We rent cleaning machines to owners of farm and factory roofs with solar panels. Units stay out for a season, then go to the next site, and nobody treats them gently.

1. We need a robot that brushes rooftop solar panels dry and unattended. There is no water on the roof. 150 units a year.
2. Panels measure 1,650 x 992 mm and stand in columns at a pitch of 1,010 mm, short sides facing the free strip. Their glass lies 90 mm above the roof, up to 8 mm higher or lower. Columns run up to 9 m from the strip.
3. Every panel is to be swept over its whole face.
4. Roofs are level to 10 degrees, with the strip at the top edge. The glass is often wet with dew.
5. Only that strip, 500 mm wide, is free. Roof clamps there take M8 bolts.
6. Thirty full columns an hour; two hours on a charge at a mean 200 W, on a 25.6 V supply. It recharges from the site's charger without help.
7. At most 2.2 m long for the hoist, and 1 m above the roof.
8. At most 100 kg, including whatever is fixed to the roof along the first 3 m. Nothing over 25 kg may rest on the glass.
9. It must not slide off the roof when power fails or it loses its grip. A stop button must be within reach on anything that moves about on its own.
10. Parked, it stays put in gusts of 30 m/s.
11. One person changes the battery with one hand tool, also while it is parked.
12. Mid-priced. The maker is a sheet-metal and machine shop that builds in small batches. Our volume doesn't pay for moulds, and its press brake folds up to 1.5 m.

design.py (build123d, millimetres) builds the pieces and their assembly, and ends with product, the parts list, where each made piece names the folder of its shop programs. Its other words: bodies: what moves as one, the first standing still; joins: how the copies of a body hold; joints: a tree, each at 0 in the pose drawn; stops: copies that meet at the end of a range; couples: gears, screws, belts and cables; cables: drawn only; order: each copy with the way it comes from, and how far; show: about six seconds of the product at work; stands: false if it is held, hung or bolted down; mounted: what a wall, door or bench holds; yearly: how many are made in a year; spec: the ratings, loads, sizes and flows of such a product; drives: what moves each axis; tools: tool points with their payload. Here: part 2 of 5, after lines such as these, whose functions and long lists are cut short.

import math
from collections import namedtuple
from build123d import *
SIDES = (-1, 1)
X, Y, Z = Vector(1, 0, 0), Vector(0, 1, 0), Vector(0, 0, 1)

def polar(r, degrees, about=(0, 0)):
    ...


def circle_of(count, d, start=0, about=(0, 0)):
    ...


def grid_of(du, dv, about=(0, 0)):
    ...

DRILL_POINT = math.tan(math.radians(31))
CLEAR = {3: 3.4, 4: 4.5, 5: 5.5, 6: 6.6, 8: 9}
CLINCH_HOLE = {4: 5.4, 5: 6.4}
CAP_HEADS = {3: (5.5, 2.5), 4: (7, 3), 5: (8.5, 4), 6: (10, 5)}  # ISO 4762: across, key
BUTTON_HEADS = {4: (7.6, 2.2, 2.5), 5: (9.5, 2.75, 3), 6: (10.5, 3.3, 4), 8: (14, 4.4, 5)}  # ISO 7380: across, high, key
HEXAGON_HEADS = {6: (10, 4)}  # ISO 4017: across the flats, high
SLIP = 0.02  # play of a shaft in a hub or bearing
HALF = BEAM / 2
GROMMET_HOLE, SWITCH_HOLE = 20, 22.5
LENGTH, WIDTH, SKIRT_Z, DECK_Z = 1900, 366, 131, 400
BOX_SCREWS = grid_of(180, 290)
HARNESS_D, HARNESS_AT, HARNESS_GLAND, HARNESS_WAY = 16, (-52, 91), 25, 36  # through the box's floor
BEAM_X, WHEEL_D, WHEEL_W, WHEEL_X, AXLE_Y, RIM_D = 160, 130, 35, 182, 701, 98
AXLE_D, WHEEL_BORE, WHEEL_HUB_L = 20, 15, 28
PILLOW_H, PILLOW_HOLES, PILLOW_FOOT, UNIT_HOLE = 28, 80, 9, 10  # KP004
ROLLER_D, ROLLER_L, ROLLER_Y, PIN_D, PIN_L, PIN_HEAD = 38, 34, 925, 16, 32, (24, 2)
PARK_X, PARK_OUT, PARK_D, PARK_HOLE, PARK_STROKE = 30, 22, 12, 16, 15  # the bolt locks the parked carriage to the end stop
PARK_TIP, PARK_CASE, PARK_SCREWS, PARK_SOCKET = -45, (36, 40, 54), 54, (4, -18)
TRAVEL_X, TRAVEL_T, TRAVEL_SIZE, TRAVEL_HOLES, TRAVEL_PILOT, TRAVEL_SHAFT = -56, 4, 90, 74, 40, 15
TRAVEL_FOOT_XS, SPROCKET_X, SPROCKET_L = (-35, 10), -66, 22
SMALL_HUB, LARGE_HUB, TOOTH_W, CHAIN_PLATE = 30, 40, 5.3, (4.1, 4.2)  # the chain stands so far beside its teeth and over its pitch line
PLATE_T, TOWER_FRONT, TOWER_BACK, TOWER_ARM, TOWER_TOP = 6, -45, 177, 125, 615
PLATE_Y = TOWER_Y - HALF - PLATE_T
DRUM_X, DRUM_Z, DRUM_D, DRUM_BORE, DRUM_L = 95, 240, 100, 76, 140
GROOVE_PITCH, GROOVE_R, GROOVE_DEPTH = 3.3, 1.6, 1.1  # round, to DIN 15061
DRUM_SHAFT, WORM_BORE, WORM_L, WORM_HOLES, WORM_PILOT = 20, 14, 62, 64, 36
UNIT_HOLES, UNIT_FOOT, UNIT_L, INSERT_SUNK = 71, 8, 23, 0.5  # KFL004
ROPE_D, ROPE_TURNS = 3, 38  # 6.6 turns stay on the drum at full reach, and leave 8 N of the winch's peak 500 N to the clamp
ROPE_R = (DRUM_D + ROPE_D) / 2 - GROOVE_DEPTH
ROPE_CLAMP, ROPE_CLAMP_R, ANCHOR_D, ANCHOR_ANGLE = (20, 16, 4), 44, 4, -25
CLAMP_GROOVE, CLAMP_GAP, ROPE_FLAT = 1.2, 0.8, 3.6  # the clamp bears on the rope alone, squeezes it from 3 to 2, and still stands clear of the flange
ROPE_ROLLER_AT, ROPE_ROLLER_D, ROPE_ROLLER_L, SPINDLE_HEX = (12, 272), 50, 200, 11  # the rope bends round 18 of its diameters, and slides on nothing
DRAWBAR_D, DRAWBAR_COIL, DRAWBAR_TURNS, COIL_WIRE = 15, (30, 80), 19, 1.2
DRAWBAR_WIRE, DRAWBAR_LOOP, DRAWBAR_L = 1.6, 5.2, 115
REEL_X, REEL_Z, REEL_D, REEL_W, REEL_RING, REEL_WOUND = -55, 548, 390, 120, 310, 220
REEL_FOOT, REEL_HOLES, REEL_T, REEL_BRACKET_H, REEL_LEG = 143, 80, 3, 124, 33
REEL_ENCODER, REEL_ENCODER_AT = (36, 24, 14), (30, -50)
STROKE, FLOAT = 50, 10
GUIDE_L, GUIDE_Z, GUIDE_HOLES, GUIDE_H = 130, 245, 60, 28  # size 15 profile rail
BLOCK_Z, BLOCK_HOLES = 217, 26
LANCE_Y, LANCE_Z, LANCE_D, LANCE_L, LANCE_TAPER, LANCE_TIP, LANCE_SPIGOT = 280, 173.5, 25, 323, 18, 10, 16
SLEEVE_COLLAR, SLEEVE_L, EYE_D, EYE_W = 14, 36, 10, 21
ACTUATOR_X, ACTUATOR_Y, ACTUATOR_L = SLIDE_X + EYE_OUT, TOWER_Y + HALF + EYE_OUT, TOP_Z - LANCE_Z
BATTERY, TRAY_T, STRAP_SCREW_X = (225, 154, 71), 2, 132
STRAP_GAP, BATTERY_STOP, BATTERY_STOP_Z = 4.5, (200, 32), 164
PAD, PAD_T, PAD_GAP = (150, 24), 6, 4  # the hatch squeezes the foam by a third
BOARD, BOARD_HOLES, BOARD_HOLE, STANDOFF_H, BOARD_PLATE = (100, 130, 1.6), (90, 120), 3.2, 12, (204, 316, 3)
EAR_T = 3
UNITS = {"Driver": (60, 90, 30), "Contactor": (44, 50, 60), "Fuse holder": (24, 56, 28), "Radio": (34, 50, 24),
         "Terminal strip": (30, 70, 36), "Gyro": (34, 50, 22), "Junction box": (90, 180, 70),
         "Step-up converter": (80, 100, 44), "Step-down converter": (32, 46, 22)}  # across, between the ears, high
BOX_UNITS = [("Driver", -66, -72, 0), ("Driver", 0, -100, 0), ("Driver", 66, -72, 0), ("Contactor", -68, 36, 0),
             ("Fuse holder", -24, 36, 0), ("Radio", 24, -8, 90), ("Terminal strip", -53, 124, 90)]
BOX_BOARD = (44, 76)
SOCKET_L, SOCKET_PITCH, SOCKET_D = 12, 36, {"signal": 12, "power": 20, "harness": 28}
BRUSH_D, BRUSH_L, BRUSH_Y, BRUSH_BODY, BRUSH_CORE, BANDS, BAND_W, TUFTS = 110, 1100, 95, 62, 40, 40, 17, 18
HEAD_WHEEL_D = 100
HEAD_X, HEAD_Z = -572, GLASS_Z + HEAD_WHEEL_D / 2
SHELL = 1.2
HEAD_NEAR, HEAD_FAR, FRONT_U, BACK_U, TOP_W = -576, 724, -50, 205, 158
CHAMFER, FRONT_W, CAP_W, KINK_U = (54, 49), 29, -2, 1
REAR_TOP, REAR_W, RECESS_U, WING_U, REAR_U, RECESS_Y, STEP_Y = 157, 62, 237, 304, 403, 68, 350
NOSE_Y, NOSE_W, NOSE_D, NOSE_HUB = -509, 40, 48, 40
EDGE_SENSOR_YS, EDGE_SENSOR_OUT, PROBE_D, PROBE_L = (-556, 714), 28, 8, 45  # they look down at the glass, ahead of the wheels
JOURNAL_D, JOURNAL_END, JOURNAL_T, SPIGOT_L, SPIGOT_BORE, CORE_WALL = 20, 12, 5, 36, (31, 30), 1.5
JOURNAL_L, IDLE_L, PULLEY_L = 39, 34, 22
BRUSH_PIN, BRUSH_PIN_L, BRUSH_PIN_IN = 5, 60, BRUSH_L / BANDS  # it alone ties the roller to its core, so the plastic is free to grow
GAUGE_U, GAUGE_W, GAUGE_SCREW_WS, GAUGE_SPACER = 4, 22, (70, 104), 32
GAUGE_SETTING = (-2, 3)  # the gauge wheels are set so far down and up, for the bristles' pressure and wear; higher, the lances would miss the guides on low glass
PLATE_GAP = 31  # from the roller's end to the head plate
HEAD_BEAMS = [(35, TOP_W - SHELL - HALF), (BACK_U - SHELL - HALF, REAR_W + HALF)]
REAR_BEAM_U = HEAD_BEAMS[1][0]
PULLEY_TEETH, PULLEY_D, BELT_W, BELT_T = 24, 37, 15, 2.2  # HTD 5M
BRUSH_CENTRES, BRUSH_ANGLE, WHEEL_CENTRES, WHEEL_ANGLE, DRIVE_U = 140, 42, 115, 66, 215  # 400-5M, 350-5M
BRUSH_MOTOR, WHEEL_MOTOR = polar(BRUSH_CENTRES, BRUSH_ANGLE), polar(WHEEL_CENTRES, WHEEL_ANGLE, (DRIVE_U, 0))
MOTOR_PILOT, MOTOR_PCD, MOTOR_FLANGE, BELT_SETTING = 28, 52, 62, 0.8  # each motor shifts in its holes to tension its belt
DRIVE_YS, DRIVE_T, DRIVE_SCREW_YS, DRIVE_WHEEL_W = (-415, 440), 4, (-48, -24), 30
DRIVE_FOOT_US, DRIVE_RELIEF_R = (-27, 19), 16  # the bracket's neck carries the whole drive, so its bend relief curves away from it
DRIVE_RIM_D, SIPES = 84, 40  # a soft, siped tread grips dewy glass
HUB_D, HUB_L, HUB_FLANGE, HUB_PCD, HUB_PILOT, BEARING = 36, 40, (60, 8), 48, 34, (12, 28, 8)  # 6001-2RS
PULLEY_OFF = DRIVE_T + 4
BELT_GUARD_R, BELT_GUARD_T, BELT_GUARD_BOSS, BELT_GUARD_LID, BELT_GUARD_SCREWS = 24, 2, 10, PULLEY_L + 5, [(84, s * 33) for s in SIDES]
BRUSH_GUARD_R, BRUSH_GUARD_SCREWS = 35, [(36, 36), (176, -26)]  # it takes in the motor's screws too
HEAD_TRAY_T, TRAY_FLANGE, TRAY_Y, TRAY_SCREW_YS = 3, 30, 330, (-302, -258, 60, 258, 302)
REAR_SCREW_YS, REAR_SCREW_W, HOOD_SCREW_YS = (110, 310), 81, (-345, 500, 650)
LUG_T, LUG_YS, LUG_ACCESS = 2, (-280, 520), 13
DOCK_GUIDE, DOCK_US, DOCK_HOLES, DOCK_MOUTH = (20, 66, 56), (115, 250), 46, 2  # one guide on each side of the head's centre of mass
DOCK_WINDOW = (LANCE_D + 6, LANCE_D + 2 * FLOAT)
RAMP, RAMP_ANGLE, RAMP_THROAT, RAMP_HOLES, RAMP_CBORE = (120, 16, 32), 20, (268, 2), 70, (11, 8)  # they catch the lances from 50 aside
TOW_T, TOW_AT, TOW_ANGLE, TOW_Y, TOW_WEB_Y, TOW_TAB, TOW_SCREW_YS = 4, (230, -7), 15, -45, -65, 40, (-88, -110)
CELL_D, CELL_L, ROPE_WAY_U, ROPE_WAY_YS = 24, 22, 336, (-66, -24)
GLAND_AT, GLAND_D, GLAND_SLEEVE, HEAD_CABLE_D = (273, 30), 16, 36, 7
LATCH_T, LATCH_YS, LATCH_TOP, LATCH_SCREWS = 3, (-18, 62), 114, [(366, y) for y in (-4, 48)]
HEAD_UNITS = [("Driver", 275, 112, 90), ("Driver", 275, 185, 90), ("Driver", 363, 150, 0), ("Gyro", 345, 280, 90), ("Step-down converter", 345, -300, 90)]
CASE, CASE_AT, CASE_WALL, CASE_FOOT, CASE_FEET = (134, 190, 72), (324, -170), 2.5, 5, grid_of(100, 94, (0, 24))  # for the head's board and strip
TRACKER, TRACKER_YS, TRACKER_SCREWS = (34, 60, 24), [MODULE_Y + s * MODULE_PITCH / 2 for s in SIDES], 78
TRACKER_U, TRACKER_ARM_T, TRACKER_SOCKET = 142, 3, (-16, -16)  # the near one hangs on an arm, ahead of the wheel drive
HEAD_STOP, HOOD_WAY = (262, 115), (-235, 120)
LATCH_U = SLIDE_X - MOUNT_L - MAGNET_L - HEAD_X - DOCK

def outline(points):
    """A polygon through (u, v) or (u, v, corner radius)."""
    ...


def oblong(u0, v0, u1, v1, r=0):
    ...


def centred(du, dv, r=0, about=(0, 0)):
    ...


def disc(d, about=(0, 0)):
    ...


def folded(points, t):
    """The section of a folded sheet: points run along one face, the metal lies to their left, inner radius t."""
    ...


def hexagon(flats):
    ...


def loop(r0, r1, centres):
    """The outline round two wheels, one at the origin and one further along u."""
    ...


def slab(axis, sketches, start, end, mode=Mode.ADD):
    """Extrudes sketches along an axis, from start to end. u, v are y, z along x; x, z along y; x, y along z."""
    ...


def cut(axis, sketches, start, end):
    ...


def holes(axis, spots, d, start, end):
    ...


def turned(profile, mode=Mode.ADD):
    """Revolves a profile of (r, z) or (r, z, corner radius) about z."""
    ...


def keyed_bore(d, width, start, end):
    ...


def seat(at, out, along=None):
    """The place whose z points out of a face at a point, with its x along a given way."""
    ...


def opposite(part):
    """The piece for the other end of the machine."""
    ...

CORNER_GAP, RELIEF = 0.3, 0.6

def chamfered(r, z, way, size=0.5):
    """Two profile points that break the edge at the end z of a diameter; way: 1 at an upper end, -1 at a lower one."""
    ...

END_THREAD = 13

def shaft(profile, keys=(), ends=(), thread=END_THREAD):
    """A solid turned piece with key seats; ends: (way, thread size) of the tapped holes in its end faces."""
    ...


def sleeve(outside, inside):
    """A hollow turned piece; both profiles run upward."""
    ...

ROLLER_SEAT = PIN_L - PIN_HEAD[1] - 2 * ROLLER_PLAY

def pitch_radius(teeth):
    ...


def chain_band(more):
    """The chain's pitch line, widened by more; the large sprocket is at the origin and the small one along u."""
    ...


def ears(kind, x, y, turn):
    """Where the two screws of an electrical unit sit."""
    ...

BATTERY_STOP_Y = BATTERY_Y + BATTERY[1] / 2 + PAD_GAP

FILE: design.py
def make_battery_stop():
    """Spot welded to the hatch, which it stiffens between the lower screws. Origin: the hatch's inner face, at the channel's underside."""
    (long, high), deep = BATTERY_STOP, LENGTH / 2 - BATTERY_STOP_Y
    with BuildPart() as p:
        slab("x", folded([(-deep, high), (-deep, 0), (0, 0), (0, high)], TRAY_T), -long / 2, long / 2)
    return p.part


def make_battery_pad():
    with BuildPart() as p:
        slab("z", centred(*PAD, 5), 0, PAD_T)
    return p.part


BOX_EARS = [spot for unit in BOX_UNITS for spot in ears(*unit)]
STANDOFF_HOLE = 4.2


def make_board_plate():
    with BuildPart() as p:
        slab("z", centred(*BOARD_PLATE[:2], 8), 0, BOARD_PLATE[2])
        holes("z", BOX_SCREWS, CLEAR[5], 0, BOARD_PLATE[2])
        holes("z", BOX_EARS, CLINCH_HOLE[4], 0, BOARD_PLATE[2])
        holes("z", [HARNESS_AT], HARNESS_WAY, 0, BOARD_PLATE[2])
        holes("z", grid_of(*BOARD_HOLES, BOX_BOARD), STANDOFF_HOLE, 0, BOARD_PLATE[2])
    return p.part


def make_controller_board():
    with BuildPart() as p:
        slab("z", centred(*BOARD[:2]), 0, BOARD[2])
        holes("z", grid_of(*BOARD_HOLES), BOARD_HOLE, 0, BOARD[2])
    return p.part


# ================================================================ head, about the brush's axis

HOOD_CROWN = [(BACK_U, TOP_W), (FRONT_U + CHAMFER[0], TOP_W), (FRONT_U, TOP_W - CHAMFER[1])]


def make_brush_hood():
    with BuildPart() as p:
        slab("y", folded([(BACK_U, REAR_W), *HOOD_CROWN, (FRONT_U, FRONT_W)], SHELL), HEAD_NEAR + SHELL, HEAD_FAR - SHELL)
        holes("x", [(NOSE_Y, NOSE_W)], CLEAR[6], FRONT_U, FRONT_U + SHELL)
        holes("x", [(y, NOSE_W) for y in EDGE_SENSOR_YS], PROBE_D + 0.4, FRONT_U, FRONT_U + SHELL)
        holes("x", [(y, REAR_W + HALF) for y in HOOD_SCREW_YS], CLEAR[6], BACK_U - SHELL, BACK_U)
        holes("x", [(y, HEAD_BEAMS[0][1]) for y in LUG_YS], LUG_ACCESS, BACK_U - SHELL, BACK_U)  # for the lugs' screws and their key
        holes("x", [HOOD_WAY], GROMMET_HOLE, BACK_U - SHELL, BACK_U)  # for the brush motor's and sensors' leads
    return p.part


LUG_U = HEAD_BEAMS[0][0] + HALF


def make_hood_lug():
    """Spot welded under the brush hood and screwed to the front beam."""
    top = TOP_W - SHELL
    with BuildPart() as p:
        slab("y", folded([(LUG_U + 24, top), (LUG_U, top), (LUG_U, top - 27)], LUG_T), -20, 20)
        holes("x", [(0, HEAD_BEAMS[0][1])], CLEAR[6], LUG_U, LUG_U + LUG_T)
    return p.part


def make_end_cap():
    with BuildPart() as p:
        slab("z", outline([(BACK_U, CAP_W, 2), *((u, w, 2 * SHELL) for u, w in HOOD_CROWN), (FRONT_U, FRONT_W - 5, 2), (KINK_U, CAP_W, 2)]), 0, SHELL)
    return p.part


def rear_box():
    """The stepped cover behind the brush hood; its tongue roofs half of the strip in front of the recess, where the leads cross."""
    end, bend, front = -HEAD_NEAR, 2 * SHELL, BACK_U + 0.3
    top = [(front, 0.2), (RECESS_U, 0.2), (RECESS_U, RECESS_Y + 2 * bend), (RECESS_U + 2, RECESS_Y + 2 * bend), (RECESS_U + 2, RECESS_Y + bend),
           (REAR_U - bend, RECESS_Y + bend), (REAR_U - bend, STEP_Y - SHELL), (WING_U - 2 * bend, STEP_Y - SHELL), (WING_U - 2 * bend, STEP_Y + 0.5),
           (WING_U - bend, STEP_Y + 0.5), (WING_U - bend, end - bend), (front, end - bend)]
    with BuildPart() as p:
        slab("z", outline(top), REAR_TOP - SHELL, REAR_TOP)
        slab("x", folded([(RECESS_Y + 10, REAR_TOP), (RECESS_Y, REAR_TOP), (RECESS_Y, REAR_W)], SHELL), RECESS_U + 2, REAR_U - bend)
        slab("y", folded([(REAR_U, REAR_W), (REAR_U, REAR_TOP), (REAR_U - 10, REAR_TOP)], SHELL), RECESS_Y + bend, STEP_Y - SHELL)
        slab("y", folded([(WING_U, REAR_W), (WING_U, REAR_TOP), (WING_U - 10, REAR_TOP)], SHELL), STEP_Y + 0.5, end - bend)
        slab("x", folded([(end, REAR_W), (end, REAR_TOP), (end - 10, REAR_TOP)], SHELL), front, WING_U - bend)
        slab("z", [oblong(WING_U - bend, end - SHELL, WING_U, end), oblong(REAR_U - bend, RECESS_Y, REAR_U, RECESS_Y + SHELL)], REAR_W, REAR_TOP - bend - RELIEF)
        holes("x", [(y, REAR_SCREW_W) for y in REAR_SCREW_YS], CLEAR[4], REAR_U - SHELL, REAR_U)
    return p.part


def make_far_box():
    plain = rear_box()
    with BuildPart() as p:
        add(plain)
        holes("y", [HEAD_STOP], SWITCH_HOLE, -HEAD_NEAR - SHELL, -HEAD_NEAR)  # for the head's stop button
    return p.part


def make_near_box():
    return opposite(rear_box())


def make_step_plate():
    """Welded into the step of a rear box."""
    with BuildPart() as p:
        slab("z", outline([(WING_U - 2 * SHELL, REAR_W), (REAR_U, REAR_W), (REAR_U, REAR_TOP, 2 * SHELL), (WING_U - 2 * SHELL, REAR_TOP)]), 0, SHELL)
    return p.part


def along_belt(points, degrees, pulley=(0, 0)):
    """Points given along a belt and across it, as u and w."""
    return [polar(across, degrees + 90, polar(along, degrees, pulley)) for along, across in points]


MOTOR_SPOTS, BRUSH_SLOT = circle_of(4, MOTOR_PCD, 45), JOURNAL_D / 2 + 3
HEAD_PLATE_TAPS = {6: [*((s * UNIT_HOLES / 2, 0) for s in SIDES), *((GAUGE_U, w) for w in GAUGE_SCREW_WS)], 4: along_belt(BRUSH_GUARD_SCREWS, BRUSH_ANGLE)}


def motor_holes(axis, centre, start, end):
    holes(axis, [centre], MOTOR_PILOT + 2 * BELT_SETTING, start, end)
    holes(axis, [(centre[0] + u, centre[1] + w) for u, w in MOTOR_SPOTS], 5 + 2 * BELT_SETTING, start, end)


def make_head_plate():
    """Carries a brush bearing, a gauge arm, both beams and, at the near end, the brush motor and the guard, whose back it forms.
    The brush drops out of its slot, bearings and all, once their four screws are out."""
    front, top, back, low, slot = FRONT_U + 3, TOP_W - 3, BACK_U - 4, -26, BRUSH_SLOT
    with BuildPart() as p:
        slab("z", outline([(front, -12, 5), (-30, low, 10), (-slot, low, 3), (-slot, slot, slot), (slot, slot, slot), (slot, low, 3), (46, low, 10), (106, 44, 20),
                           (back, REAR_W - 2, 4), (back, REAR_W + 36, 4), (130, top - 18, 10), (60, top, 4), (FRONT_U + CHAMFER[0] + 6, top, 4),
                           (front, TOP_W - CHAMFER[1] - 6, 4)]), 0, PLATE_T)
        motor_holes("z", BRUSH_MOTOR, 0, PLATE_T)
        holes("z", HEAD_BEAMS, CLEAR[8], 0, PLATE_T)
        cut("z", [outline([(16, 58, 6), (77, 124, 6), (16, 124, 6)]), centred(24, 68, 10, (-23, 68))], 0, PLATE_T)
        for d, spots in HEAD_PLATE_TAPS.items():
            holes("z", spots, d, 0, PLATE_T)
    return p.part


GAUGE_ARM_TAPS = {6: [(0, 0)]}


def make_gauge_arm():
    """Origin: the gauge wheel's axis, with u upward."""
    down, up = GAUGE_SETTING
    with BuildPart() as p:
        slab("z", loop(12, 11, GAUGE_SCREW_WS[1] - down), 0, PLATE_T)
        cut("z", [centred(CLEAR[6] + up - down, CLEAR[6], CLEAR[6] / 2, (w - (up + down) / 2, 0)) for w in GAUGE_SCREW_WS], 0, PLATE_T)
        for d, spots in GAUGE_ARM_TAPS.items():
            holes("z", spots, d, 0, PLATE_T)
    return p.part


BRUSH_PIN_Z = BRUSH_PIN_IN - BRUSH_L / 2


def make_brush_core():
    with BuildPart() as p:
        Cylinder(BRUSH_CORE / 2, BRUSH_L)
        Cylinder(BRUSH_CORE / 2 - CORE_WALL, BRUSH_L, mode=Mode.SUBTRACT)
        holes("x", [(0, BRUSH_PIN_Z)], BRUSH_PIN, -BRUSH_CORE, BRUSH_CORE)
    return p.part


JOURNAL_KEY = (JOURNAL_END, 4, 16, JOURNAL_L + PULLEY_L / 2)
COLLAR_D, SPIGOT_DRILL, SPIGOT_FLOOR = BRUSH_CORE - 0.5, 25, SPIGOT_BORE[1] - SPIGOT_L
SPIGOT_INSIDE = [(SPIGOT_BORE[0] / 2, -SPIGOT_L), (SPIGOT_BORE[0] / 2, SPIGOT_FLOOR), (SPIGOT_DRILL / 2, SPIGOT_FLOOR), (SPIGOT_DRILL / 2, SPIGOT_FLOOR + 1)]


def journal_profile(kind):
    """z = 0 is the core's end face."""
    spigot, shank, end = BRUSH_CORE / 2 - CORE_WALL - 0.1, (JOURNAL_D - SLIP) / 2, (JOURNAL_END - SLIP) / 2
    tip = [*chamfered(shank, JOURNAL_L, 1), (end, JOURNAL_L), *chamfered(end, JOURNAL_L + PULLEY_L - 0.5, 1)] if kind == "drive" else chamfered(shank, IDLE_L, 1)
    return [*chamfered(spigot, -SPIGOT_L, -1, 1), (spigot, 0), (COLLAR_D / 2, 0), *chamfered(COLLAR_D / 2, JOURNAL_T, 1), (shank, JOURNAL_T), *tip]


def journal(kind):
    """Its spigot is drilled and bored hollow, and bonded into the core."""
    r, floor = SPIGOT_INSIDE[-1]
    blank = shaft(journal_profile(kind), *(([JOURNAL_KEY], [(1, 5)]) if kind == "drive" else ()))
    with BuildPart() as p:
        add(blank)
        turned([(0, -SPIGOT_L), *SPIGOT_INSIDE, (0, floor + r * DRILL_POINT)], Mode.SUBTRACT)
        if kind == "drive":
            holes("x", [(0, -BRUSH_PIN_IN)], BRUSH_PIN, -BRUSH_CORE, BRUSH_CORE)
    return p.part


def make_drive_journal():
    return journal("drive")


def make_idle_journal():
    return journal("idle")


HUB_SCREWS = circle_of(3, HUB_PCD, 270)
BELT_GUARD_SPOTS = along_belt(BELT_GUARD_SCREWS, WHEEL_ANGLE, (DRIVE_U, 0))


def make_drive_bracket():
    """Hangs under the rear beam and holds a wheel's hub and its gearmotor, which bear on y = 0."""
    (mu, mw), bend, (u0, u1) = WHEEL_MOTOR, REAR_W - 2 * DRIVE_T, (REAR_BEAM_U + u for u in DRIVE_FOOT_US)
    floor, tip = bend - DRIVE_RELIEF_R, u1 + DRIVE_RELIEF_R + DRIVE_T
    relief = [(u1 + DRIVE_T, floor + 2 * DRIVE_T, DRIVE_T), (tip, floor + 2 * DRIVE_T, DRIVE_T), (tip, floor, DRIVE_T), (u1, floor, DRIVE_RELIEF_R)]
    web = [(u0, bend), (u0, 30, 20), (DRIVE_U - 34, -34, 25), (DRIVE_U + 26, -34, 25), (mu + 32, mw - 50, 20), (mu + 32, mw + 32, 12),
           (mu - 32, mw + 32, 12), (u1 + 3, mw - 5, 10), *relief, (u1, bend)]
    with BuildPart() as p:
        slab("y", outline(web), 0, DRIVE_T)
        slab("x", folded([(DRIVE_T, bend - 1), (DRIVE_T, REAR_W), (DRIVE_SCREW_YS[0] - 11, REAR_W)], DRIVE_T), u0, u1)
        holes("z", [(REAR_BEAM_U, y) for y in DRIVE_SCREW_YS], CLEAR[6], bend, REAR_W)
        holes("y", [(DRIVE_U, 0)], HUB_PILOT + 0.4, 0, DRIVE_T)
        holes("y", [(DRIVE_U + u, w) for u, w in HUB_SCREWS], CLEAR[5], 0, DRIVE_T)
        holes("y", BELT_GUARD_SPOTS, CLINCH_HOLE[4], 0, DRIVE_T)
        motor_holes("y", WHEEL_MOTOR, 0, DRIVE_T)
    return p.part


TRACKER_ARM_W = REAR_W - DRIVE_T - TRACKER_ARM_T


def make_tracker_arm():
    """Clamped under the near drive bracket's foot. u and v are the head's u and y."""
    screws, (near, far) = [DRIVE_YS[0] + y for y in DRIVE_SCREW_YS], (TRACKER_YS[0] + s * TRACKER_SCREWS / 2 for s in SIDES)
    with BuildPart() as p:
        slab("z", outline([(TRACKER_U - 12, near - 10, 3), (REAR_BEAM_U + 12, near - 10, 3), (REAR_BEAM_U + 12, screws[1] + 10, 3), (TRACKER_U + 12, screws[1] + 10, 6),
                           (TRACKER_U + 12, far + 10, 3), (TRACKER_U - 12, far + 10, 3)]), 0, TRACKER_ARM_T)
        holes("z", [*((REAR_BEAM_U, y) for y in screws), (TRACKER_U, near), (TRACKER_U, far)], CLEAR[6], 0, TRACKER_ARM_T)
    return p.part


BELT_GUARD_FOOT = DRIVE_T - PULLEY_OFF


def make_belt_guard():
    """Shuts a wheel's belt in between its bracket and the wheel. Origin: the wheel's pulley, with u toward the motor."""
    r, (along, across), seated, lid = BELT_GUARD_R + BELT_GUARD_T, BELT_GUARD_SCREWS[1], BELT_GUARD_FOOT + BELT_GUARD_BOSS, BELT_GUARD_LID
    with BuildPart() as p:
        slab("z", loop(r, r, WHEEL_CENTRES), 0.5, lid + BELT_GUARD_T)
        slab("z", centred(12, 2 * across + 12, 6, (along, 0)), 0.5, seated)
        cut("z", loop(BELT_GUARD_R, BELT_GUARD_R, WHEEL_CENTRES), 0.5, lid)
        slab("z", [disc(10, spot) for spot in BELT_GUARD_SCREWS], BELT_GUARD_FOOT, 0.5)
        holes("z", [(0, 0)], HEAD_WHEEL_D + 6, PULLEY_L - 1, lid + BELT_GUARD_T)
        holes("z", BELT_GUARD_SCREWS, CLEAR[4], BELT_GUARD_FOOT, seated)
    return p.part


BRUSH_GUARD_FOOT = PLATE_GAP + PLATE_T - JOURNAL_L


def make_brush_guard():
    """Shuts the brush's belt in against the head plate; its tongue fills the plate's slot. Origin: the brush's pulley, with u toward the motor."""
    foot, outer = BRUSH_GUARD_FOOT, BELT_GUARD_R + BELT_GUARD_T
    with BuildPart() as p:
        slab("z", loop(outer, BRUSH_GUARD_R + BELT_GUARD_T, BRUSH_CENTRES), foot, BELT_GUARD_LID + BELT_GUARD_T)
        for u, v in BRUSH_GUARD_SCREWS:
            inward = math.degrees(math.atan2(-v, min(u, BRUSH_CENTRES) - u))
            slab("z", Pos(u, v) * Rot(Z=inward) * loop(6, 8, 12), foot, foot + BELT_GUARD_BOSS)
        slab("z", Rot(Z=-90 - BRUSH_ANGLE) * oblong(BELT_GUARD_R - 2, 0.3 - BRUSH_SLOT, outer + 1, BRUSH_SLOT - 0.3), foot - PLATE_T + 0.5, foot + 3)
        cut("z", loop(BELT_GUARD_R, BRUSH_GUARD_R, BRUSH_CENTRES), foot, BELT_GUARD_LID)
        holes("z", BRUSH_GUARD_SCREWS, CLEAR[4], foot, foot + BELT_GUARD_BOSS)
    return p.part


# The hub's z = 0 bears on the bracket, and its pilot points toward the wheel.
HUB_END, HUB_SEAT = DRIVE_T - HUB_L, BEARING[1] / 2 - 0.01  # N7; shoulders and the axle's screw locate the bearings
HUB_OUTSIDE = [*chamfered(HUB_D / 2, HUB_END, -1), (HUB_D / 2, -HUB_FLANGE[1]), *chamfered(HUB_FLANGE[0] / 2, -HUB_FLANGE[1], -1),
               (HUB_FLANGE[0] / 2, 0), (HUB_PILOT / 2, 0), *chamfered(HUB_PILOT / 2, DRIVE_T, 1)]
HUB_INSIDE = [(HUB_SEAT + 0.5, HUB_END), (HUB_SEAT, HUB_END + 0.5), (HUB_SEAT, HUB_END + BEARING[2]), (12, HUB_END + BEARING[2]),
              (12, DRIVE_T - BEARING[2]), (HUB_SEAT, DRIVE_T - BEARING[2]), (HUB_SEAT, DRIVE_T - 0.5), (HUB_SEAT + 0.5, DRIVE_T)]
WHEEL_AXLE_END = PULLEY_OFF + PULLEY_L + DRIVE_WHEEL_W - 0.5
WHEEL_AXLE_PROFILE = [*chamfered(8, HUB_END - 4, -1), (8, HUB_END), ((BEARING[0] - SLIP) / 2, HUB_END), *chamfered((BEARING[0] - SLIP) / 2, WHEEL_AXLE_END, 1)]
WHEEL_AXLE_KEYS = [(BEARING[0], 4, 16, PULLEY_OFF + PULLEY_L / 2), (BEARING[0], 4, 16, PULLEY_OFF + PULLEY_L + 11)]


def axle_spacer(length):
    return [*chamfered(8, 0, -1, 0.3), *chamfered(8, length, 1, 0.3)], [(6.1, 0), (6.1, length)]


BEARING_SPACER, PULLEY_SPACER = axle_spacer(HUB_L - 2 * BEARING[2]), axle_spacer(PULLEY_OFF - DRIVE_T)


def make_wheel_hub():
    with BuildPart() as p:
        turned([*HUB_OUTSIDE, *HUB_INSIDE[::-1]])
        holes("z", HUB_SCREWS, 5, -HUB_FLANGE[1], 0)
    return p.part


def make_wheel_axle():
    return shaft(WHEEL_AXLE_PROFILE, WHEEL_AXLE_KEYS, [(1, 5)])


def make_bearing_spacer():
    return sleeve(*BEARING_SPACER)


def make_pulley_spacer():
    return sleeve(*PULLEY_SPACER)


HEAD_EARS = [spot for unit in HEAD_UNITS for spot in ears(*unit)]
DOCK_SPOTS = [(u, s * LANCE_Y + t * DOCK_HOLES / 2) for u in DOCK_US for s in SIDES for t in SIDES]
TRAY_W = REAR_W - HEAD_TRAY_T


def on_ramp(side, along):
    """A point on a ramp's middle line, so far from its middle. Its outer face runs from the throat, beside the lance, inward and back."""
    throat = (RAMP_THROAT[0], LANCE_Y - LANCE_D / 2 - RAMP_THROAT[1])
    u, y = polar(RAMP[1] / 2, -RAMP_ANGLE - 90, polar(RAMP[0] / 2 + along, -RAMP_ANGLE, throat))
    return u, side * y


RAMP_SPOTS = [on_ramp(s, t * RAMP_HOLES / 2) for s in SIDES for t in SIDES]
CASE_SPOTS = [(CASE_AT[0] + u, CASE_AT[1] + y) for u, y in CASE_FEET]
TRAY_DRILLS = {CLINCH_HOLE[4]: HEAD_EARS, CLINCH_HOLE[5]: RAMP_SPOTS}
TRAY_WINDOWS = [(214, -178, 384, -114), (214, -100, 258, 66), (272, -62, 322, 66), (214, 224, 276, 242), (248, 88, 302, 208), (340, 114, 384, 186), (214, -236, 258, -190)]


def make_head_tray():
    """The floor of the rear boxes, with a tongue for each front guide and one under each step plate."""
    front, back, inner = REAR_BEAM_U - HALF, REAR_U - SHELL, RECESS_Y + 6
    with BuildPart() as p:
        slab("y", folded([(front, TRAY_W), (back, TRAY_W), (back, TRAY_W + TRAY_FLANGE + 3)], HEAD_TRAY_T), -TRAY_Y, TRAY_Y)
        slab("z", [oblong(WING_U, s * (TRAY_Y - 5), WING_U + 40, s * (STEP_Y + 6), 3) for s in SIDES], TRAY_W, REAR_W)
        slab("z", [oblong(DOCK_US[0] - 12, s * LANCE_Y - 35, front + 5, s * LANCE_Y + 35, 3) for s in SIDES], TRAY_W, REAR_W)
        cut("z", oblong(LATCH_U - 5, -inner, back + 5, inner, 3), TRAY_W, REAR_TOP)
        cut("z", [oblong(ROPE_WAY_U, ROPE_WAY_YS[0], back, ROPE_WAY_YS[1], 8), *(oblong(*window, 8) for window in TRAY_WINDOWS)], TRAY_W, REAR_W)
        holes("z", [*DOCK_SPOTS, *LATCH_SCREWS, *((REAR_BEAM_U, y) for y in (*TRAY_SCREW_YS, *TOW_SCREW_YS))], CLEAR[6], TRAY_W, REAR_W)
        holes("z", CASE_SPOTS, CLEAR[4], TRAY_W, REAR_W)
        for d, spots in TRAY_DRILLS.items():
            holes("z", spots, d, TRAY_W, REAR_W)
        holes("x", [(s * y, REAR_SCREW_W) for s in SIDES for y in REAR_SCREW_YS], CLINCH_HOLE[4], back - HEAD_TRAY_T, back)
    return p.part


DOCK_DROP = HEAD_Z + TRAY_W - LANCE_Z


def make_dock_guide():
    """Its window leaves the lance 3 to each side and FLOAT above and below, so that nothing binds. Origin: the middle of its top face."""
    long, wide, high = DOCK_GUIDE
    with BuildPart() as p:
        Box(long, wide, high, align=(Align.CENTER, Align.CENTER, Align.MAX))
        cut("x", centred(*DOCK_WINDOW, DOCK_WINDOW[0] / 2, (0, -DOCK_DROP)), -long / 2, long / 2)
        chamfer(p.faces().sort_by(Axis.X)[-1].inner_wires()[0].edges(), DOCK_MOUTH)
        holes("z", [(0, s * DOCK_HOLES / 2) for s in SIDES], CLEAR[6], -high, 0)
    return p.part


def make_dock_ramp():
    """Slides along a lance's tip, and steers the returning head to its guides. Origin: the middle of its top face."""
    screws = [(s * RAMP_HOLES / 2, 0) for s in SIDES]
    with BuildPart() as p:
        Box(*RAMP, align=(Align.CENTER, Align.CENTER, Align.MAX))
        holes("z", screws, CLEAR[5], -RAMP[2], 0)
        holes("z", screws, RAMP_CBORE[0], -RAMP[2], RAMP_CBORE[1] - RAMP[2])
    return p.part


def on_tow(along, across=0):
    """A point so far along the load cell's axis from its seat, and so far above that axis."""
    return polar(across, TOW_ANGLE + 90, polar(along, TOW_ANGLE, TOW_AT))


def make_tow_bracket():
    """A web between both beams, with a tab on each and one that takes the load cell and the rope's eye."""
    bend, face, back, tip, top = 2 * TOW_T, TOW_WEB_Y, TOW_WEB_Y - TOW_T, TOW_SCREW_YS[1] - 10, HEAD_BEAMS[0][1]
    u0, u1, cell = REAR_BEAM_U - 17, REAR_BEAM_U + 17, Plane(origin=(TOW_AT[0], 0, TOW_AT[1]), x_dir=Y, z_dir=Vector(polar(1, TOW_ANGLE)[0], 0, polar(1, TOW_ANGLE)[1]))
    web = [(LUG_U + bend, top + 13), (LUG_U + bend, top - 13), (LUG_U + bend + 6, top - 13, 5), (on_tow(-50, -TOW_TAB / 2) + (20,)), on_tow(-bend, -TOW_TAB / 2),
           on_tow(-bend, TOW_TAB / 2), (u1, TRAY_W - bend - 10, 5), (u1, TRAY_W - bend), (u0, TRAY_W - bend), (u0, TRAY_W - bend - 8, 3), (u0 - 10, TRAY_W - bend - 8, 3),
           (LUG_U + 30, top + 13, 10)]
    with BuildPart() as p:
        slab("y", outline(web), back, face)
        slab("z", folded([(LUG_U + bend + 1, face), (LUG_U, face), (LUG_U, tip)], TOW_T), top - 13, top + 13)
        slab("x", folded([(face, TRAY_W - bend - 1), (face, TRAY_W), (tip, TRAY_W)], TOW_T), u0, u1)
        across = Plane(origin=cell.origin, x_dir=cell.z_dir, z_dir=cell.z_dir.cross(Y))
        extrude(across * folded([(-bend - 1, back), (0, back), (0, TOW_Y + CELL_D / 2 + 2)], TOW_T), amount=TOW_TAB / 2, both=True)
        extrude(cell * disc(CLEAR[6], (TOW_Y, 0)), amount=TOW_T, both=True, mode=Mode.SUBTRACT)
        holes("x", [(y, top) for y in TOW_SCREW_YS], CLEAR[6], LUG_U, LUG_U + TOW_T)
        holes("z", [(REAR_BEAM_U, y) for y in TOW_SCREW_YS], CLEAR[6], TRAY_W - TOW_T, TRAY_W)
    return p.part


def make_latch_bracket():
    """Its apron is the dock magnet's armature and the dock sensor's target, and its arm takes the cable's gland."""
    (u, y), wide = GLAND_AT, GLAND_D + 2
    with BuildPart() as p:
        slab("y", folded([(LATCH_SCREWS[0][0] - 12, REAR_W), (LATCH_U, REAR_W), (LATCH_U, LATCH_TOP), (LATCH_U - 18, LATCH_TOP)], LATCH_T), *LATCH_YS)
        slab("z", oblong(u - wide, y - wide, LATCH_U - 10, y + wide, 4), LATCH_TOP - LATCH_T, LATCH_TOP)
        holes("z", LATCH_SCREWS, CLEAR[6], REAR_W, REAR_W + LATCH_T)
        holes("z", [GLAND_AT], GLAND_D + 0.4, LATCH_TOP - LATCH_T, LATCH_TOP)
    return p.part

# ================================================================ standard parts

def make_screw(kind, d, length):
    shank = [(0, -length), (d / 2 - 0.5, -length), (d / 2, 0.5 - length), (d / 2, 0)]
    with BuildPart() as p:
        if kind == "Hexagon":
            turned([*shank, (0, 0)])
            slab("z", hexagon(HEXAGON_HEADS[d][0]), 0, HEXAGON_HEADS[d][1])
        else:
            if kind == "Cap":
                (wide, key), high = CAP_HEADS[d], d
                head = chamfered(wide / 2, high, 1, 0.1 * d)
            else:
                wide, high, key = BUTTON_HEADS[d]
                head = [(wide / 2, 0.15 * high), (0.36 * wide, 0.72 * high), (0.62 * key, high)]
            turned([*shank, (wide / 2, 0), *head, (0, high)])
            cut("z", hexagon(key), 0.45 * high, high)
    return p.part


def make_set_screw():
    with BuildPart() as p:
        turned([(0, -5), (1.9, -5), (2.5, -4.4), (2.5, 0), (0, 0)])
        cut("z", hexagon(2.5), -2, 0)
    return p.part


def make_nut(d, flats, high, collar=0):
    with BuildPart() as p:
        slab("z", hexagon(flats), 0, high)
        if collar:
            slab("z", disc(flats - 0.8), high, high + collar)
        holes("z", [(0, 0)], d, 0, high + collar)
    return p.part


def make_hammer_nut(d):
    """Drops into slot 8 and turns a quarter. z = 0 is the beam's face, x runs along the slot."""
    with BuildPart() as p:
        turned([(d / 2, -0.4), (3.9, -0.4), (3.9, -2.2), (7.8, -2.2), (7.8, -4.6), (5.2, -7.2), (d / 2, -7.2)])
        Box(7.8, 20, 20, mode=Mode.INTERSECT)
    return p.part


def make_clinch_nut(d, wide):
    return sleeve([(CLINCH_HOLE[d] / 2, -0.9), (CLINCH_HOLE[d] / 2, 0), (wide / 2, 0), (wide / 2, 2)], [(d / 2, -0.9), (d / 2, 2)])


def make_ring(outside, inside, high):
    return sleeve([(outside / 2, 0), (outside / 2, high)], [(inside / 2, 0), (inside / 2, high)])


def make_key(width, length):
    """Lies in its seat: x = 0 is the seat's floor."""
    with BuildPart() as p:
        slab("x", centred(width, length, width / 2), 0, width)
    return p.part


def raced(r, low, high, middle, play=0.0):
    """The face between the two parts of a bought bearing: a cylinder with the ring of balls standing out of it."""
    half = min(4, (high - low) / 4)
    return [(r + play, low), (r + play, middle - half - play), (r + 2 + play, middle - half - play),
            (r + 2 + play, middle + half + play), (r + play, middle + half + play), (r + play, high)]


RACE_PLAY, INSERT_R = 0.04, 15


def make_ball_inner():
    return make_ring(17.1, BEARING[0], BEARING[2])


def make_ball_outer():
    return sleeve([*chamfered(BEARING[1] / 2, 0, -1, 0.3), *chamfered(BEARING[1] / 2, BEARING[2], 1, 0.3)], [(8.85, 0), (8.85, BEARING[2])])


INSERT_SCREW = UNIT_L - 3.5


def make_insert():
    """The inner ring of a 20 mm bearing unit, with its collar toward +z."""
    with BuildPart() as p:
        turned([(10, INSERT_SUNK), *raced(INSERT_R, INSERT_SUNK, UNIT_L, 8), (10, UNIT_L)])
        holes("x", [(0, INSERT_SCREW)], 5, 0, INSERT_R)
    return p.part


def bearing_boss():
    slab("z", disc(52), 0, 16)
    turned([(0, -2), *raced(INSERT_R, -2, 18, 8, RACE_PLAY), (0, 18)], Mode.SUBTRACT)


def make_pillow_block():
    with BuildPart() as p:
        slab("z", oblong(-PILLOW_H, -50, PILLOW_FOOT - PILLOW_H, 50), -2, 18)
        slab("z", oblong(-PILLOW_H, -26, 0, 26), 0, 16)
        bearing_boss()
        holes("x", [(s * PILLOW_HOLES / 2, 8) for s in SIDES], UNIT_HOLE, -PILLOW_H, 0)
    return p.part


def make_flange_unit():
    with BuildPart() as p:
        slab("z", outline([(-48, 0, 8), (0, -33, 25), (48, 0, 8), (0, 33, 25)]), 0, UNIT_FOOT)
        slab("z", [disc(19, (s * UNIT_HOLES / 2, 0)) for s in SIDES], 0, UNIT_FOOT)
        bearing_boss()
        holes("z", [(s * UNIT_HOLES / 2, 0) for s in SIDES], UNIT_HOLE, 0, UNIT_FOOT)
    return p.part


# ================================================================ wheels, chain and belts

TREAD_NOTCHES, SPOKES = 36, 5


def make_tyre():
    r = WHEEL_D / 2
    grooves = [point for z in (10, 17.5, 25) for point in ((r, z - 0.8), (r - 1.2, z - 0.5), (r - 1.2, z + 0.5), (r, z + 0.8))]
    with BuildPart() as p:
        turned([(RIM_D / 2, 0), (r, 0, 5), *grooves, (r, WHEEL_W, 5), (RIM_D / 2, WHEEL_W)])
        for start, end, turn in ((0, 8, 0), (WHEEL_W - 8, WHEEL_W, 0.5)):  # the tread's notches in both shoulders
            cut("z", [Rot(Z=360 * (k + turn) / TREAD_NOTCHES) * oblong(r - 1.5, -0.8, r + 1, 0.8) for k in range(TREAD_NOTCHES)], start, end)
    return p.part


def make_wheel_rim():
    """Five twin spokes, each parted by a groove."""
    r = RIM_D / 2
    with BuildPart() as p:
        turned([(0, 0), (15, 0), (15, 22), (r - 5, 24), (r - 3, 1), (r, 1), (r, WHEEL_W), (r - 4, WHEEL_W), (r - 7, WHEEL_W - 2),
                (18, WHEEL_W - 3), (11, WHEEL_W - 2), (10, WHEEL_HUB_L), (0, WHEEL_HUB_L)])
        window = outline([(16, 0, 4), (39, -17, 3), (44, 0, 25), (39, 17, 3)])
        cut("z", [Rot(Z=360 * k / SPOKES) * window for k in range(SPOKES)], 20, WHEEL_W)
        cut("z", [Rot(Z=360 * (k + 0.5) / SPOKES) * Pos(19, 0) * loop(2, 3.5, 20) for k in range(SPOKES)], WHEEL_W - 6, WHEEL_W)
        keyed_bore(WHEEL_BORE, 5, 0, WHEEL_HUB_L)
    return p.part


def make_nose_hub():
    return sleeve([(NOSE_HUB / 2, 0), (NOSE_HUB / 2, ROLLER_SEAT)], [(PIN_D / 2, 0), (PIN_D / 2, ROLLER_SEAT)])


def make_nose_tyre():
    return sleeve([(NOSE_D / 2, 0, 2), (NOSE_D / 2, ROLLER_SEAT - 1, 2)], [(NOSE_HUB / 2, 0), (NOSE_HUB / 2, ROLLER_SEAT - 1)])


def dished(low, high, hub):
    """The outside of a gauge wheel, from its hub round the tread and back."""
    r = HEAD_WHEEL_D / 2
    return [(hub, low), (hub + 2, low + 7, 2), (r - 14, low + 7, 2), (r - 12, low + 1), (r, low + 1, 3),
            (r, high - 1, 3), (r - 12, high - 1), (r - 14, high - 7, 2), (hub + 2, high - 7, 2), (hub, high)]


def make_drive_wheel():
    r, w = DRIVE_RIM_D / 2, DRIVE_WHEEL_W
    with BuildPart() as p:
        turned([(0, 0), (13, 0), (15, 9, 2), (r - 6, 9, 2), (r - 4, 1), (r, 1), (r, w - 1), (r - 4, w - 1), (r - 6, w - 9, 2), (15, w - 9, 2), (13, w), (0, w)])
        keyed_bore(BEARING[0], 4, 0, w)
    return p.part


def make_drive_tyre():
    r = HEAD_WHEEL_D / 2
    with BuildPart() as p:
        turned([(DRIVE_RIM_D / 2, 1), (r, 1, 2), (r, DRIVE_WHEEL_W - 1, 2), (DRIVE_RIM_D / 2, DRIVE_WHEEL_W - 1)])
        cut("z", [Rot(Z=360 * (k + 0.5) / SIPES) * oblong(r - 3, -0.5, r + 1, 0.5) for k in range(SIPES)], 0, DRIVE_WHEEL_W)
    return p.part


def make_gauge_wheel():
    return sleeve(dished(1, GAUGE_W - 1, 16), raced(8.5, 1, GAUGE_W - 1, GAUGE_W / 2, RACE_PLAY))


def make_gauge_sleeve():
    return sleeve(raced(8.5, 0, GAUGE_W, GAUGE_W / 2), [(3.05, 0), (3.05, GAUGE_W)])


TOOTH_TIP, SPROCKET_SCREW = 3.2, 8


def make_sprocket(teeth, bore, key, hub):
    r = pitch_radius(teeth)
    with BuildPart() as p:
        slab("z", disc(hub), 0, SPROCKET_L)
        slab("z", disc(2 * (r + TOOTH_TIP)), SPROCKET_L - TOOTH_W, SPROCKET_L)
        gap = outline([(r - 8.5, 0, 3.2), (r + 4, -4.7), (r + 4, 4.7)])
        cut("z", [Rot(Z=360 * k / teeth) * gap for k in range(teeth)], SPROCKET_L - TOOTH_W, SPROCKET_L)
        keyed_bore(bore, key, 0, SPROCKET_L)
        holes("x", [(0, SPROCKET_SCREW)], 5, -hub / 2, 0)
    return p.part


def make_chain():
    """The envelope of its side plates, about the large sprocket."""
    beside, over = CHAIN_PLATE
    with BuildPart() as p:
        slab("z", chain_band(over), SPROCKET_L - TOOTH_W - beside, SPROCKET_L + beside)
        cut("z", chain_band(-over), 0, SPROCKET_L + beside)
        cut("z", chain_band(TOOTH_TIP), SPROCKET_L - TOOTH_W - 0.2, SPROCKET_L + 0.2)
    return p.part


def make_pulley():
    with BuildPart() as p:
        slab("z", disc(PULLEY_D), 4, PULLEY_L - 1)
        holes("z", circle_of(PULLEY_TEETH, PULLEY_D - 1.2), 3, 4, PULLEY_L - 1)
        slab("z", disc(20), 0, 3)
        for z in (3, PULLEY_L - 1):
            slab("z", disc(PULLEY_D + 5), z, z + 1)
        keyed_bore(JOURNAL_END, 4, 0, PULLEY_L)
    return p.part


def make_belt(centres):
    """Teeth."""
    r = PULLEY_D / 2
    with BuildPart() as p:
        slab("z", loop(r + BELT_T, r + BELT_T, centres), 5, 5 + BELT_W)
        cut("z", loop(r, r, centres), 5, 5 + BELT_W)
    return p.part


def make_roller_brush():
    step, root = BRUSH_L / BANDS, BRUSH_D / 2 - 8
    tufts = Face(Wire([Edge.make_three_point_arc(*(polar(r, 360 * (k + f) / TUFTS) for r, f in ((root, 0), (BRUSH_D / 2, 0.5), (root, 1)))) for k in range(TUFTS)]))
    with BuildPart() as p:
        Cylinder(BRUSH_BODY / 2, BRUSH_L)
        extrude([Pos(Z=(k + 0.5) * step - (BRUSH_L + BAND_W) / 2) * Rot(Z=2 * k) * tufts for k in range(BANDS)], amount=BAND_W, dir=Z)
        Cylinder(BRUSH_CORE / 2 + 0.1, BRUSH_L, mode=Mode.SUBTRACT)
        holes("x", [(0, BRUSH_PIN_Z)], BRUSH_PIN, -BRUSH_BODY, BRUSH_BODY)
    return p.part


def make_rope_coil():
    r, start, half = DRUM_D / 2, -ROPE_TURNS * GROOVE_PITCH / 2, ROPE_D / 2
    with BuildPart() as p:
        turned([(r, start), (r + 0.8, start), (r + 0.8, -start), (r, -start)])
        for k in range(ROPE_TURNS):
            z = start + (k + 0.5) * GROOVE_PITCH
            turned([(r, z - half), (ROPE_R + half, z - half, half), (ROPE_R + half, z + half, half), (r, z + half)])
    return p.part


BIGHT_R, BIGHT_H, BIGHT_END = ROPE_R - ROPE_CLAMP_R, CLAMP_GROOVE + CLAMP_GAP, ROPE_CLAMP[1] / 2 + 4


def squeezed_rope(x, floor):
    return centred(ROPE_FLAT, BIGHT_H, BIGHT_H / 2, (x, floor + BIGHT_H / 2))


def make_rope_end():
    """The bight under the clamp, as squeezed. z = 0 is the flange's face."""
    turn = -ROPE_CLAMP[1] / 2
    with BuildPart() as p:
        slab("y", [squeezed_rope(s * BIGHT_R, 0) for s in SIDES], turn, BIGHT_END)
        revolve(Plane.XZ.offset(-turn) * squeezed_rope(-BIGHT_R, 0), Axis((0, turn, 0), Z), 180)
    return p.part


def make_rope_clamp():
    """The rope loops round its screw, through both grooves."""
    long, wide, high = ROPE_CLAMP
    with BuildPart() as p:
        slab("z", centred(long, wide, 1), 0, high)
        cut("y", [squeezed_rope(s * BIGHT_R, -CLAMP_GAP) for s in SIDES], -wide / 2, wide / 2)
        holes("z", [(0, 0)], CLEAR[6], 0, high)
    return p.part


def make_rope_roller():
    half = ROPE_ROLLER_L / 2
    return sleeve([(ROPE_ROLLER_D / 2, s * half, 3) for s in SIDES], raced(9, -half, half, 0, RACE_PLAY))


def make_roller_spindle():
    """Its collars lie between the winch plates; its sprung hexagon ends snap into them."""
    with BuildPart() as p:
        turned([(0, -PLATE_Y), *raced(9, -PLATE_Y, PLATE_Y, 0), (0, PLATE_Y)])
        slab("z", hexagon(SPINDLE_HEX), -PLATE_Y - PLATE_T, PLATE_Y + PLATE_T)
    return p.part


def make_drawbar_spring():
    """Two wire loops pull through a coil from opposite ends and press it shut. Origin: the centre of the first loop's bow."""
    (start, end), r, middle = DRAWBAR_COIL, DRAWBAR_LOOP, (DRAWBAR_D - COIL_WIRE) / 2
    pitch = (end - start) / DRAWBAR_TURNS
    with BuildPart() as turn:
        sweep(Plane.XZ * disc(COIL_WIRE, (middle, 0)), Edge.make_helix(pitch, pitch, middle), is_frenet=True)
    with BuildPart() as p:
        add([Pos(Z=start + k * pitch) * turn.part for k in range(DRAWBAR_TURNS)])
        for z in DRAWBAR_COIL:
            turned([(r, z - 0.7), (middle + 0.8, z - 0.7), (middle + 0.8, z + 0.7), (r, z + 0.7)])
        slab("z", [disc(DRAWBAR_WIRE, (0, s * r)) for s in SIDES], 0, end)
        revolve(disc(DRAWBAR_WIRE, (0, -r)), Axis.X, 180)
        slab("z", [disc(DRAWBAR_WIRE, (s * r, 0)) for s in SIDES], start, DRAWBAR_L - r)
        revolve(Pos(Z=DRAWBAR_L - r) * disc(DRAWBAR_WIRE, (-r, 0)), Axis((0, 0, DRAWBAR_L - r), Y), 180)
    return p.part


# ================================================================ motors and units: z = 0 is the mounting face

def output_bore(r, low, high):
    turned([(0, low), *raced(r, low, high, (low + high) / 2, RACE_PLAY), (0, high)], Mode.SUBTRACT)


TRAVEL_SHOULDER = TRAVEL_X - SPROCKET_X


def make_travel_gearmotor():
    with BuildPart() as p:
        slab("z", centred(TRAVEL_SIZE, TRAVEL_SIZE, 8), -62, 0)  # gearhead
        slab("z", centred(86, 86, 20), -125, -62)  # motor
        slab("z", disc(74), -168, -125)  # brake and encoder
        slab("z", disc(TRAVEL_PILOT), 0, 3)
        slab("y", disc(16, (0, -105)), 40, 55)  # keyed socket
        output_bore(10, -30, 3)
        holes("z", grid_of(TRAVEL_HOLES, TRAVEL_HOLES), 6, -14, 0)
    return p.part


def make_travel_output():
    with BuildPart() as p:
        turned([(0, -29), *raced(10, -29, TRAVEL_SHOULDER, -13.5), ((TRAVEL_SHAFT - SLIP) / 2, TRAVEL_SHOULDER),
                *chamfered((TRAVEL_SHAFT - SLIP) / 2, TRAVEL_SHOULDER + SPROCKET_L, 1), (0, TRAVEL_SHOULDER + SPROCKET_L)])
        slab("x", centred(5, 18, 2.5, (0, TRAVEL_SHOULDER + SPROCKET_L / 2)), 0, TRAVEL_SHAFT / 2 + 2)  # its key
    return p.part


def make_worm_gearmotor():
    with BuildPart() as p:
        slab("z", oblong(-42, -42, 58, 42, 10), 2, WORM_L)
        slab("z", [disc(50), *(disc(16, spot) for spot in grid_of(WORM_HOLES, WORM_HOLES))], 0, 2)  # mounting pads
        slab("y", disc(58, (30, WORM_L / 2 + 1)), 42, 118)  # motor
        slab("y", disc(52, (30, WORM_L / 2 + 1)), 118, 150)  # brake and encoder
        slab("z", disc(WORM_PILOT), -3, 0)
        slab("z", disc(16, (30, 10)), WORM_L, WORM_L + 12)  # keyed socket
        output_bore(12.5, -3, WORM_L + 3)
        holes("z", grid_of(WORM_HOLES, WORM_HOLES), CLEAR[6], 0, WORM_L)
    return p.part


def make_worm_output():
    with BuildPart() as p:
        turned([(0, INSERT_SUNK), *raced(12.5, INSERT_SUNK, WORM_L, WORM_L / 2), (0, WORM_L)])
        keyed_bore(WORM_BORE, 5, 0, WORM_L)
    return p.part


WHEEL_GEARMOTOR, MOTOR_TAIL = (52, 55, 52), 28  # across, gearhead, motor; encoder and socket


def make_planetary(d, gear, motor):
    with BuildPart() as p:
        turned([(0, -gear - motor - 20), (d / 2 - 6, -gear - motor - 20, 2), (d / 2 - 6, -gear - motor), (d / 2 - 1, -gear - motor, 1), (d / 2 - 1, -gear),
                (d / 2, -gear), (d / 2, 0), (MOTOR_PILOT / 2, 0), (MOTOR_PILOT / 2, 2.5), (0, 2.5)])
        slab("z", disc(MOTOR_FLANGE), -12, 0)
        slab("z", disc(12), -gear - motor - MOTOR_TAIL, -gear - motor - 20)  # keyed socket
        output_bore(7.5, -20, 2.5)
        holes("z", MOTOR_SPOTS, 5, -11, 0)
    return p.part


def make_planetary_output():
    end = PULLEY_OFF + PULLEY_L - 0.5
    with BuildPart() as p:
        turned([(0, -19), *raced(7.5, -19, PULLEY_OFF, -8.75), ((JOURNAL_END - SLIP) / 2, PULLEY_OFF), *chamfered((JOURNAL_END - SLIP) / 2, end, 1), (0, end)])
        slab("x", centred(4, 16, 2, (0, PULLEY_OFF + PULLEY_L / 2)), 3, JOURNAL_END / 2 + 1.5)  # its key
        holes("z", [(0, 0)], 5, end - END_THREAD, end)
    return p.part


ACTUATOR_TUBE = 145


def make_actuator():
    """Origin: its upper eye."""
    with BuildPart() as p:
        slab("y", outline([(-10, -16), (10, -16), (10, 10, 10), (-10, 10, 10)]), -EYE_W / 2, EYE_W / 2)
        slab("z", oblong(-20, -20, 54, 20, 14), -50, -16)
        slab("z", disc(36, (34, 0)), -135, -50)
        slab("z", disc(28), -ACTUATOR_TUBE, -50)
        holes("y", [(0, 0)], EYE_D, -EYE_W, EYE_W)
        holes("z", [(0, 0)], 20.08, -ACTUATOR_TUBE, 5 - ACTUATOR_TUBE)
        holes("z", [(0, 0)], 24.08, 5 - ACTUATOR_TUBE, 15 + STROKE - ACTUATOR_TUBE)
    return p.part


def make_actuator_rod():
    with BuildPart() as p:
        slab("z", disc(24), 5 - ACTUATOR_TUBE, 15 - ACTUATOR_TUBE)
        slab("z", disc(20), 8 - ACTUATOR_L, 5 - ACTUATOR_TUBE)
        slab("x", centred(21, 21, 8, (0, -ACTUATOR_L)), -EYE_W / 2, EYE_W / 2)
        holes("x", [(0, -ACTUATOR_L)], EYE_D, -EYE_W, EYE_W)
    return p.part


PARK_COLLAR = (-12, 5)  # its underside, and its height


def make_parking_bolt():
    """A solenoid that holds its pin up against a spring. Origin: on the pin's axis, at the height of its screws."""
    wide, deep, high = PARK_CASE
    with BuildPart() as p:
        slab("z", oblong(-wide / 2, -PARK_OUT, wide / 2, deep - PARK_OUT, 4), 14 - high, 14)
        slab("y", centred(PARK_SCREWS + 16, 26, 4), -PARK_OUT, EAR_T - PARK_OUT)
        slab("x", disc(SOCKET_D["signal"], PARK_SOCKET), wide / 2, wide / 2 + SOCKET_L)
        holes("y", [(s * PARK_SCREWS / 2, 0) for s in SIDES], CLEAR[6], -PARK_OUT, EAR_T - PARK_OUT)
        holes("z", [(0, 0)], PARK_D + 2 * RACE_PLAY, 14 - high, PARK_COLLAR[0])
        holes("z", [(0, 0)], PARK_D + 6 + 2 * RACE_PLAY, PARK_COLLAR[0] - PARK_STROKE, sum(PARK_COLLAR))
    return p.part


def make_parking_pin():
    return shaft([*chamfered(PARK_D / 2, PARK_TIP, -1, 1), (PARK_D / 2, PARK_COLLAR[0]), (PARK_D / 2 + 3, PARK_COLLAR[0]), (PARK_D / 2 + 3, sum(PARK_COLLAR))])


GUIDE_FLOOR = 9.7


def guide_section(play):
    side = [(0, 7.5), (7, 7.5), (8.5, 5.5), (10.5, 5.5), (12, 7.5), (15 + play, 7.5)]
    return outline([*((x, -y - play) for x, y in side), *((x, y + play) for x, y in side[::-1])])


def make_guide_rail():
    with BuildPart() as p:
        slab("z", guide_section(0), -GUIDE_L / 2, GUIDE_L / 2)
        holes("x", [(0, s * GUIDE_HOLES / 2) for s in SIDES], CLEAR[4], 0, 15)
        holes("x", [(0, s * GUIDE_HOLES / 2) for s in SIDES], 7.5, GUIDE_FLOOR, 15)
    return p.part


def make_guide_block():
    with BuildPart() as p:
        slab("z", oblong(4.3, -17, GUIDE_H, 17, 1), -30.5, 30.5)
        cut("z", guide_section(RACE_PLAY), -31, 31)
        holes("x", grid_of(BLOCK_HOLES, BLOCK_HOLES), 4, GUIDE_H - 6, GUIDE_H)
    return p.part


REEL_MOUTH, REEL_BOSS_ANGLES, REEL_BOSS, REEL_RIBS = (178, 250), (52, 112, 172, 260, 312), (18, 11), 36


def make_reel_case():
    """Along z, with its show side toward +z and its foot toward +x. Two shells meet in a seam round the rim, screwed together in bosses."""
    r, w, ring = REEL_D / 2, REEL_W / 2, REEL_RING / 2
    bosses = [polar(r + 3, angle) for angle in REEL_BOSS_ANGLES]
    with BuildPart() as p:
        turned([(0, -w), (r, -w, 36), (r, -1), (r - 1.5, -1), (r - 1.5, 1), (r, 1), (r, w, 36), (ring + 1, w), (ring + 1, w - 4), (r - 4, w - 4, 32), (r - 4, 4 - w, 32), (15, 4 - w),
                (15, w - 4), (ring - 13, w - 4), (ring - 13, w), (40, w), (36, w + 6), (0, w + 6)])
        slab("x", centred(110, 100, 8), r - 16, REEL_FOOT - REEL_X)
        slab("z", [disc(REEL_BOSS[0], spot) for spot in bosses], -18, 18)
        slab("z", [Rot(Z=360 * (k + 0.5) / REEL_RIBS) * oblong(r - 12, -1, r - 1, 1) for k in range(2, REEL_RIBS - 2)], w - 34, w - 18)
        slab("z", centred(*REEL_ENCODER[:2], 4, REEL_ENCODER_AT), -w - REEL_ENCODER[2], -w)
        holes("z", bosses, REEL_BOSS[1], 14, 18)
        turned([(16, 4 - w), (r - 4, 4 - w, 32), (r - 4, w - 4, 32), (16, w - 4)], Mode.SUBTRACT)
        for start, end, half, out, mode in ((*REEL_MOUTH, 24, 6, Mode.ADD), (REEL_MOUTH[0] + 1.5, REEL_MOUTH[1] - 1.5, 19, 7, Mode.SUBTRACT)):
            revolve(Rot(Z=start) * (Plane.XZ * oblong(r - (2 if mode == Mode.ADD else 8), -half, r + out, half)), Axis.Z, end - start, mode=mode)
        holes("x", grid_of(REEL_HOLES, REEL_HOLES), 6, REEL_FOOT - REEL_X - 10, REEL_FOOT - REEL_X)
    return p.part


def make_reel_drum():
    """With its spring, slip ring and wound cable."""
    w, ring = REEL_W / 2 - 4.1, REEL_RING / 2
    with BuildPart() as p:
        turned([(15.05, -w), (ring, -w), (ring, 3 - w), (REEL_WOUND / 2, 3 - w), (REEL_WOUND / 2, w - 3), (ring, w - 3), (ring, w + 5, 2), (ring - 12, w + 5, 2), (ring - 12, w), (15.05, w)])
    return p.part


def make_unit(kind):
    """A sealed electrical unit between two ears, with keyed sockets or terminals on its top."""
    wide, long, high = UNITS[kind]
    with BuildPart() as p:
        slab("z", centred(wide, long, 4), 0, high - 6)
        slab("z", centred(16, long + 24, 4), 0, EAR_T)
        holes("z", ears(kind, 0, 0, 0), CLEAR[4], 0, EAR_T)
        slab("z", [centred(wide * 0.6, long / 6, 1.5, (0, k * long / 3.4)) for k in (-1, 0, 1)], high - 6, high)
    return p.part


def socket_places(size, rows):
    """Name: the place on a box whose z points out of it, and the socket's diameter."""
    found = {}
    for out, kind, row, names in rows:
        for k, name in enumerate(names):
            across = (k - (len(names) - 1) / 2) * SOCKET_PITCH
            at = (across, row, size[2]) if out.Z else (across, out.Y * size[1] / 2, row) if out.Y else (out.X * size[0] / 2, across, row)
            if name:
                found[name] = seat(at, out), SOCKET_D[kind]
    return found
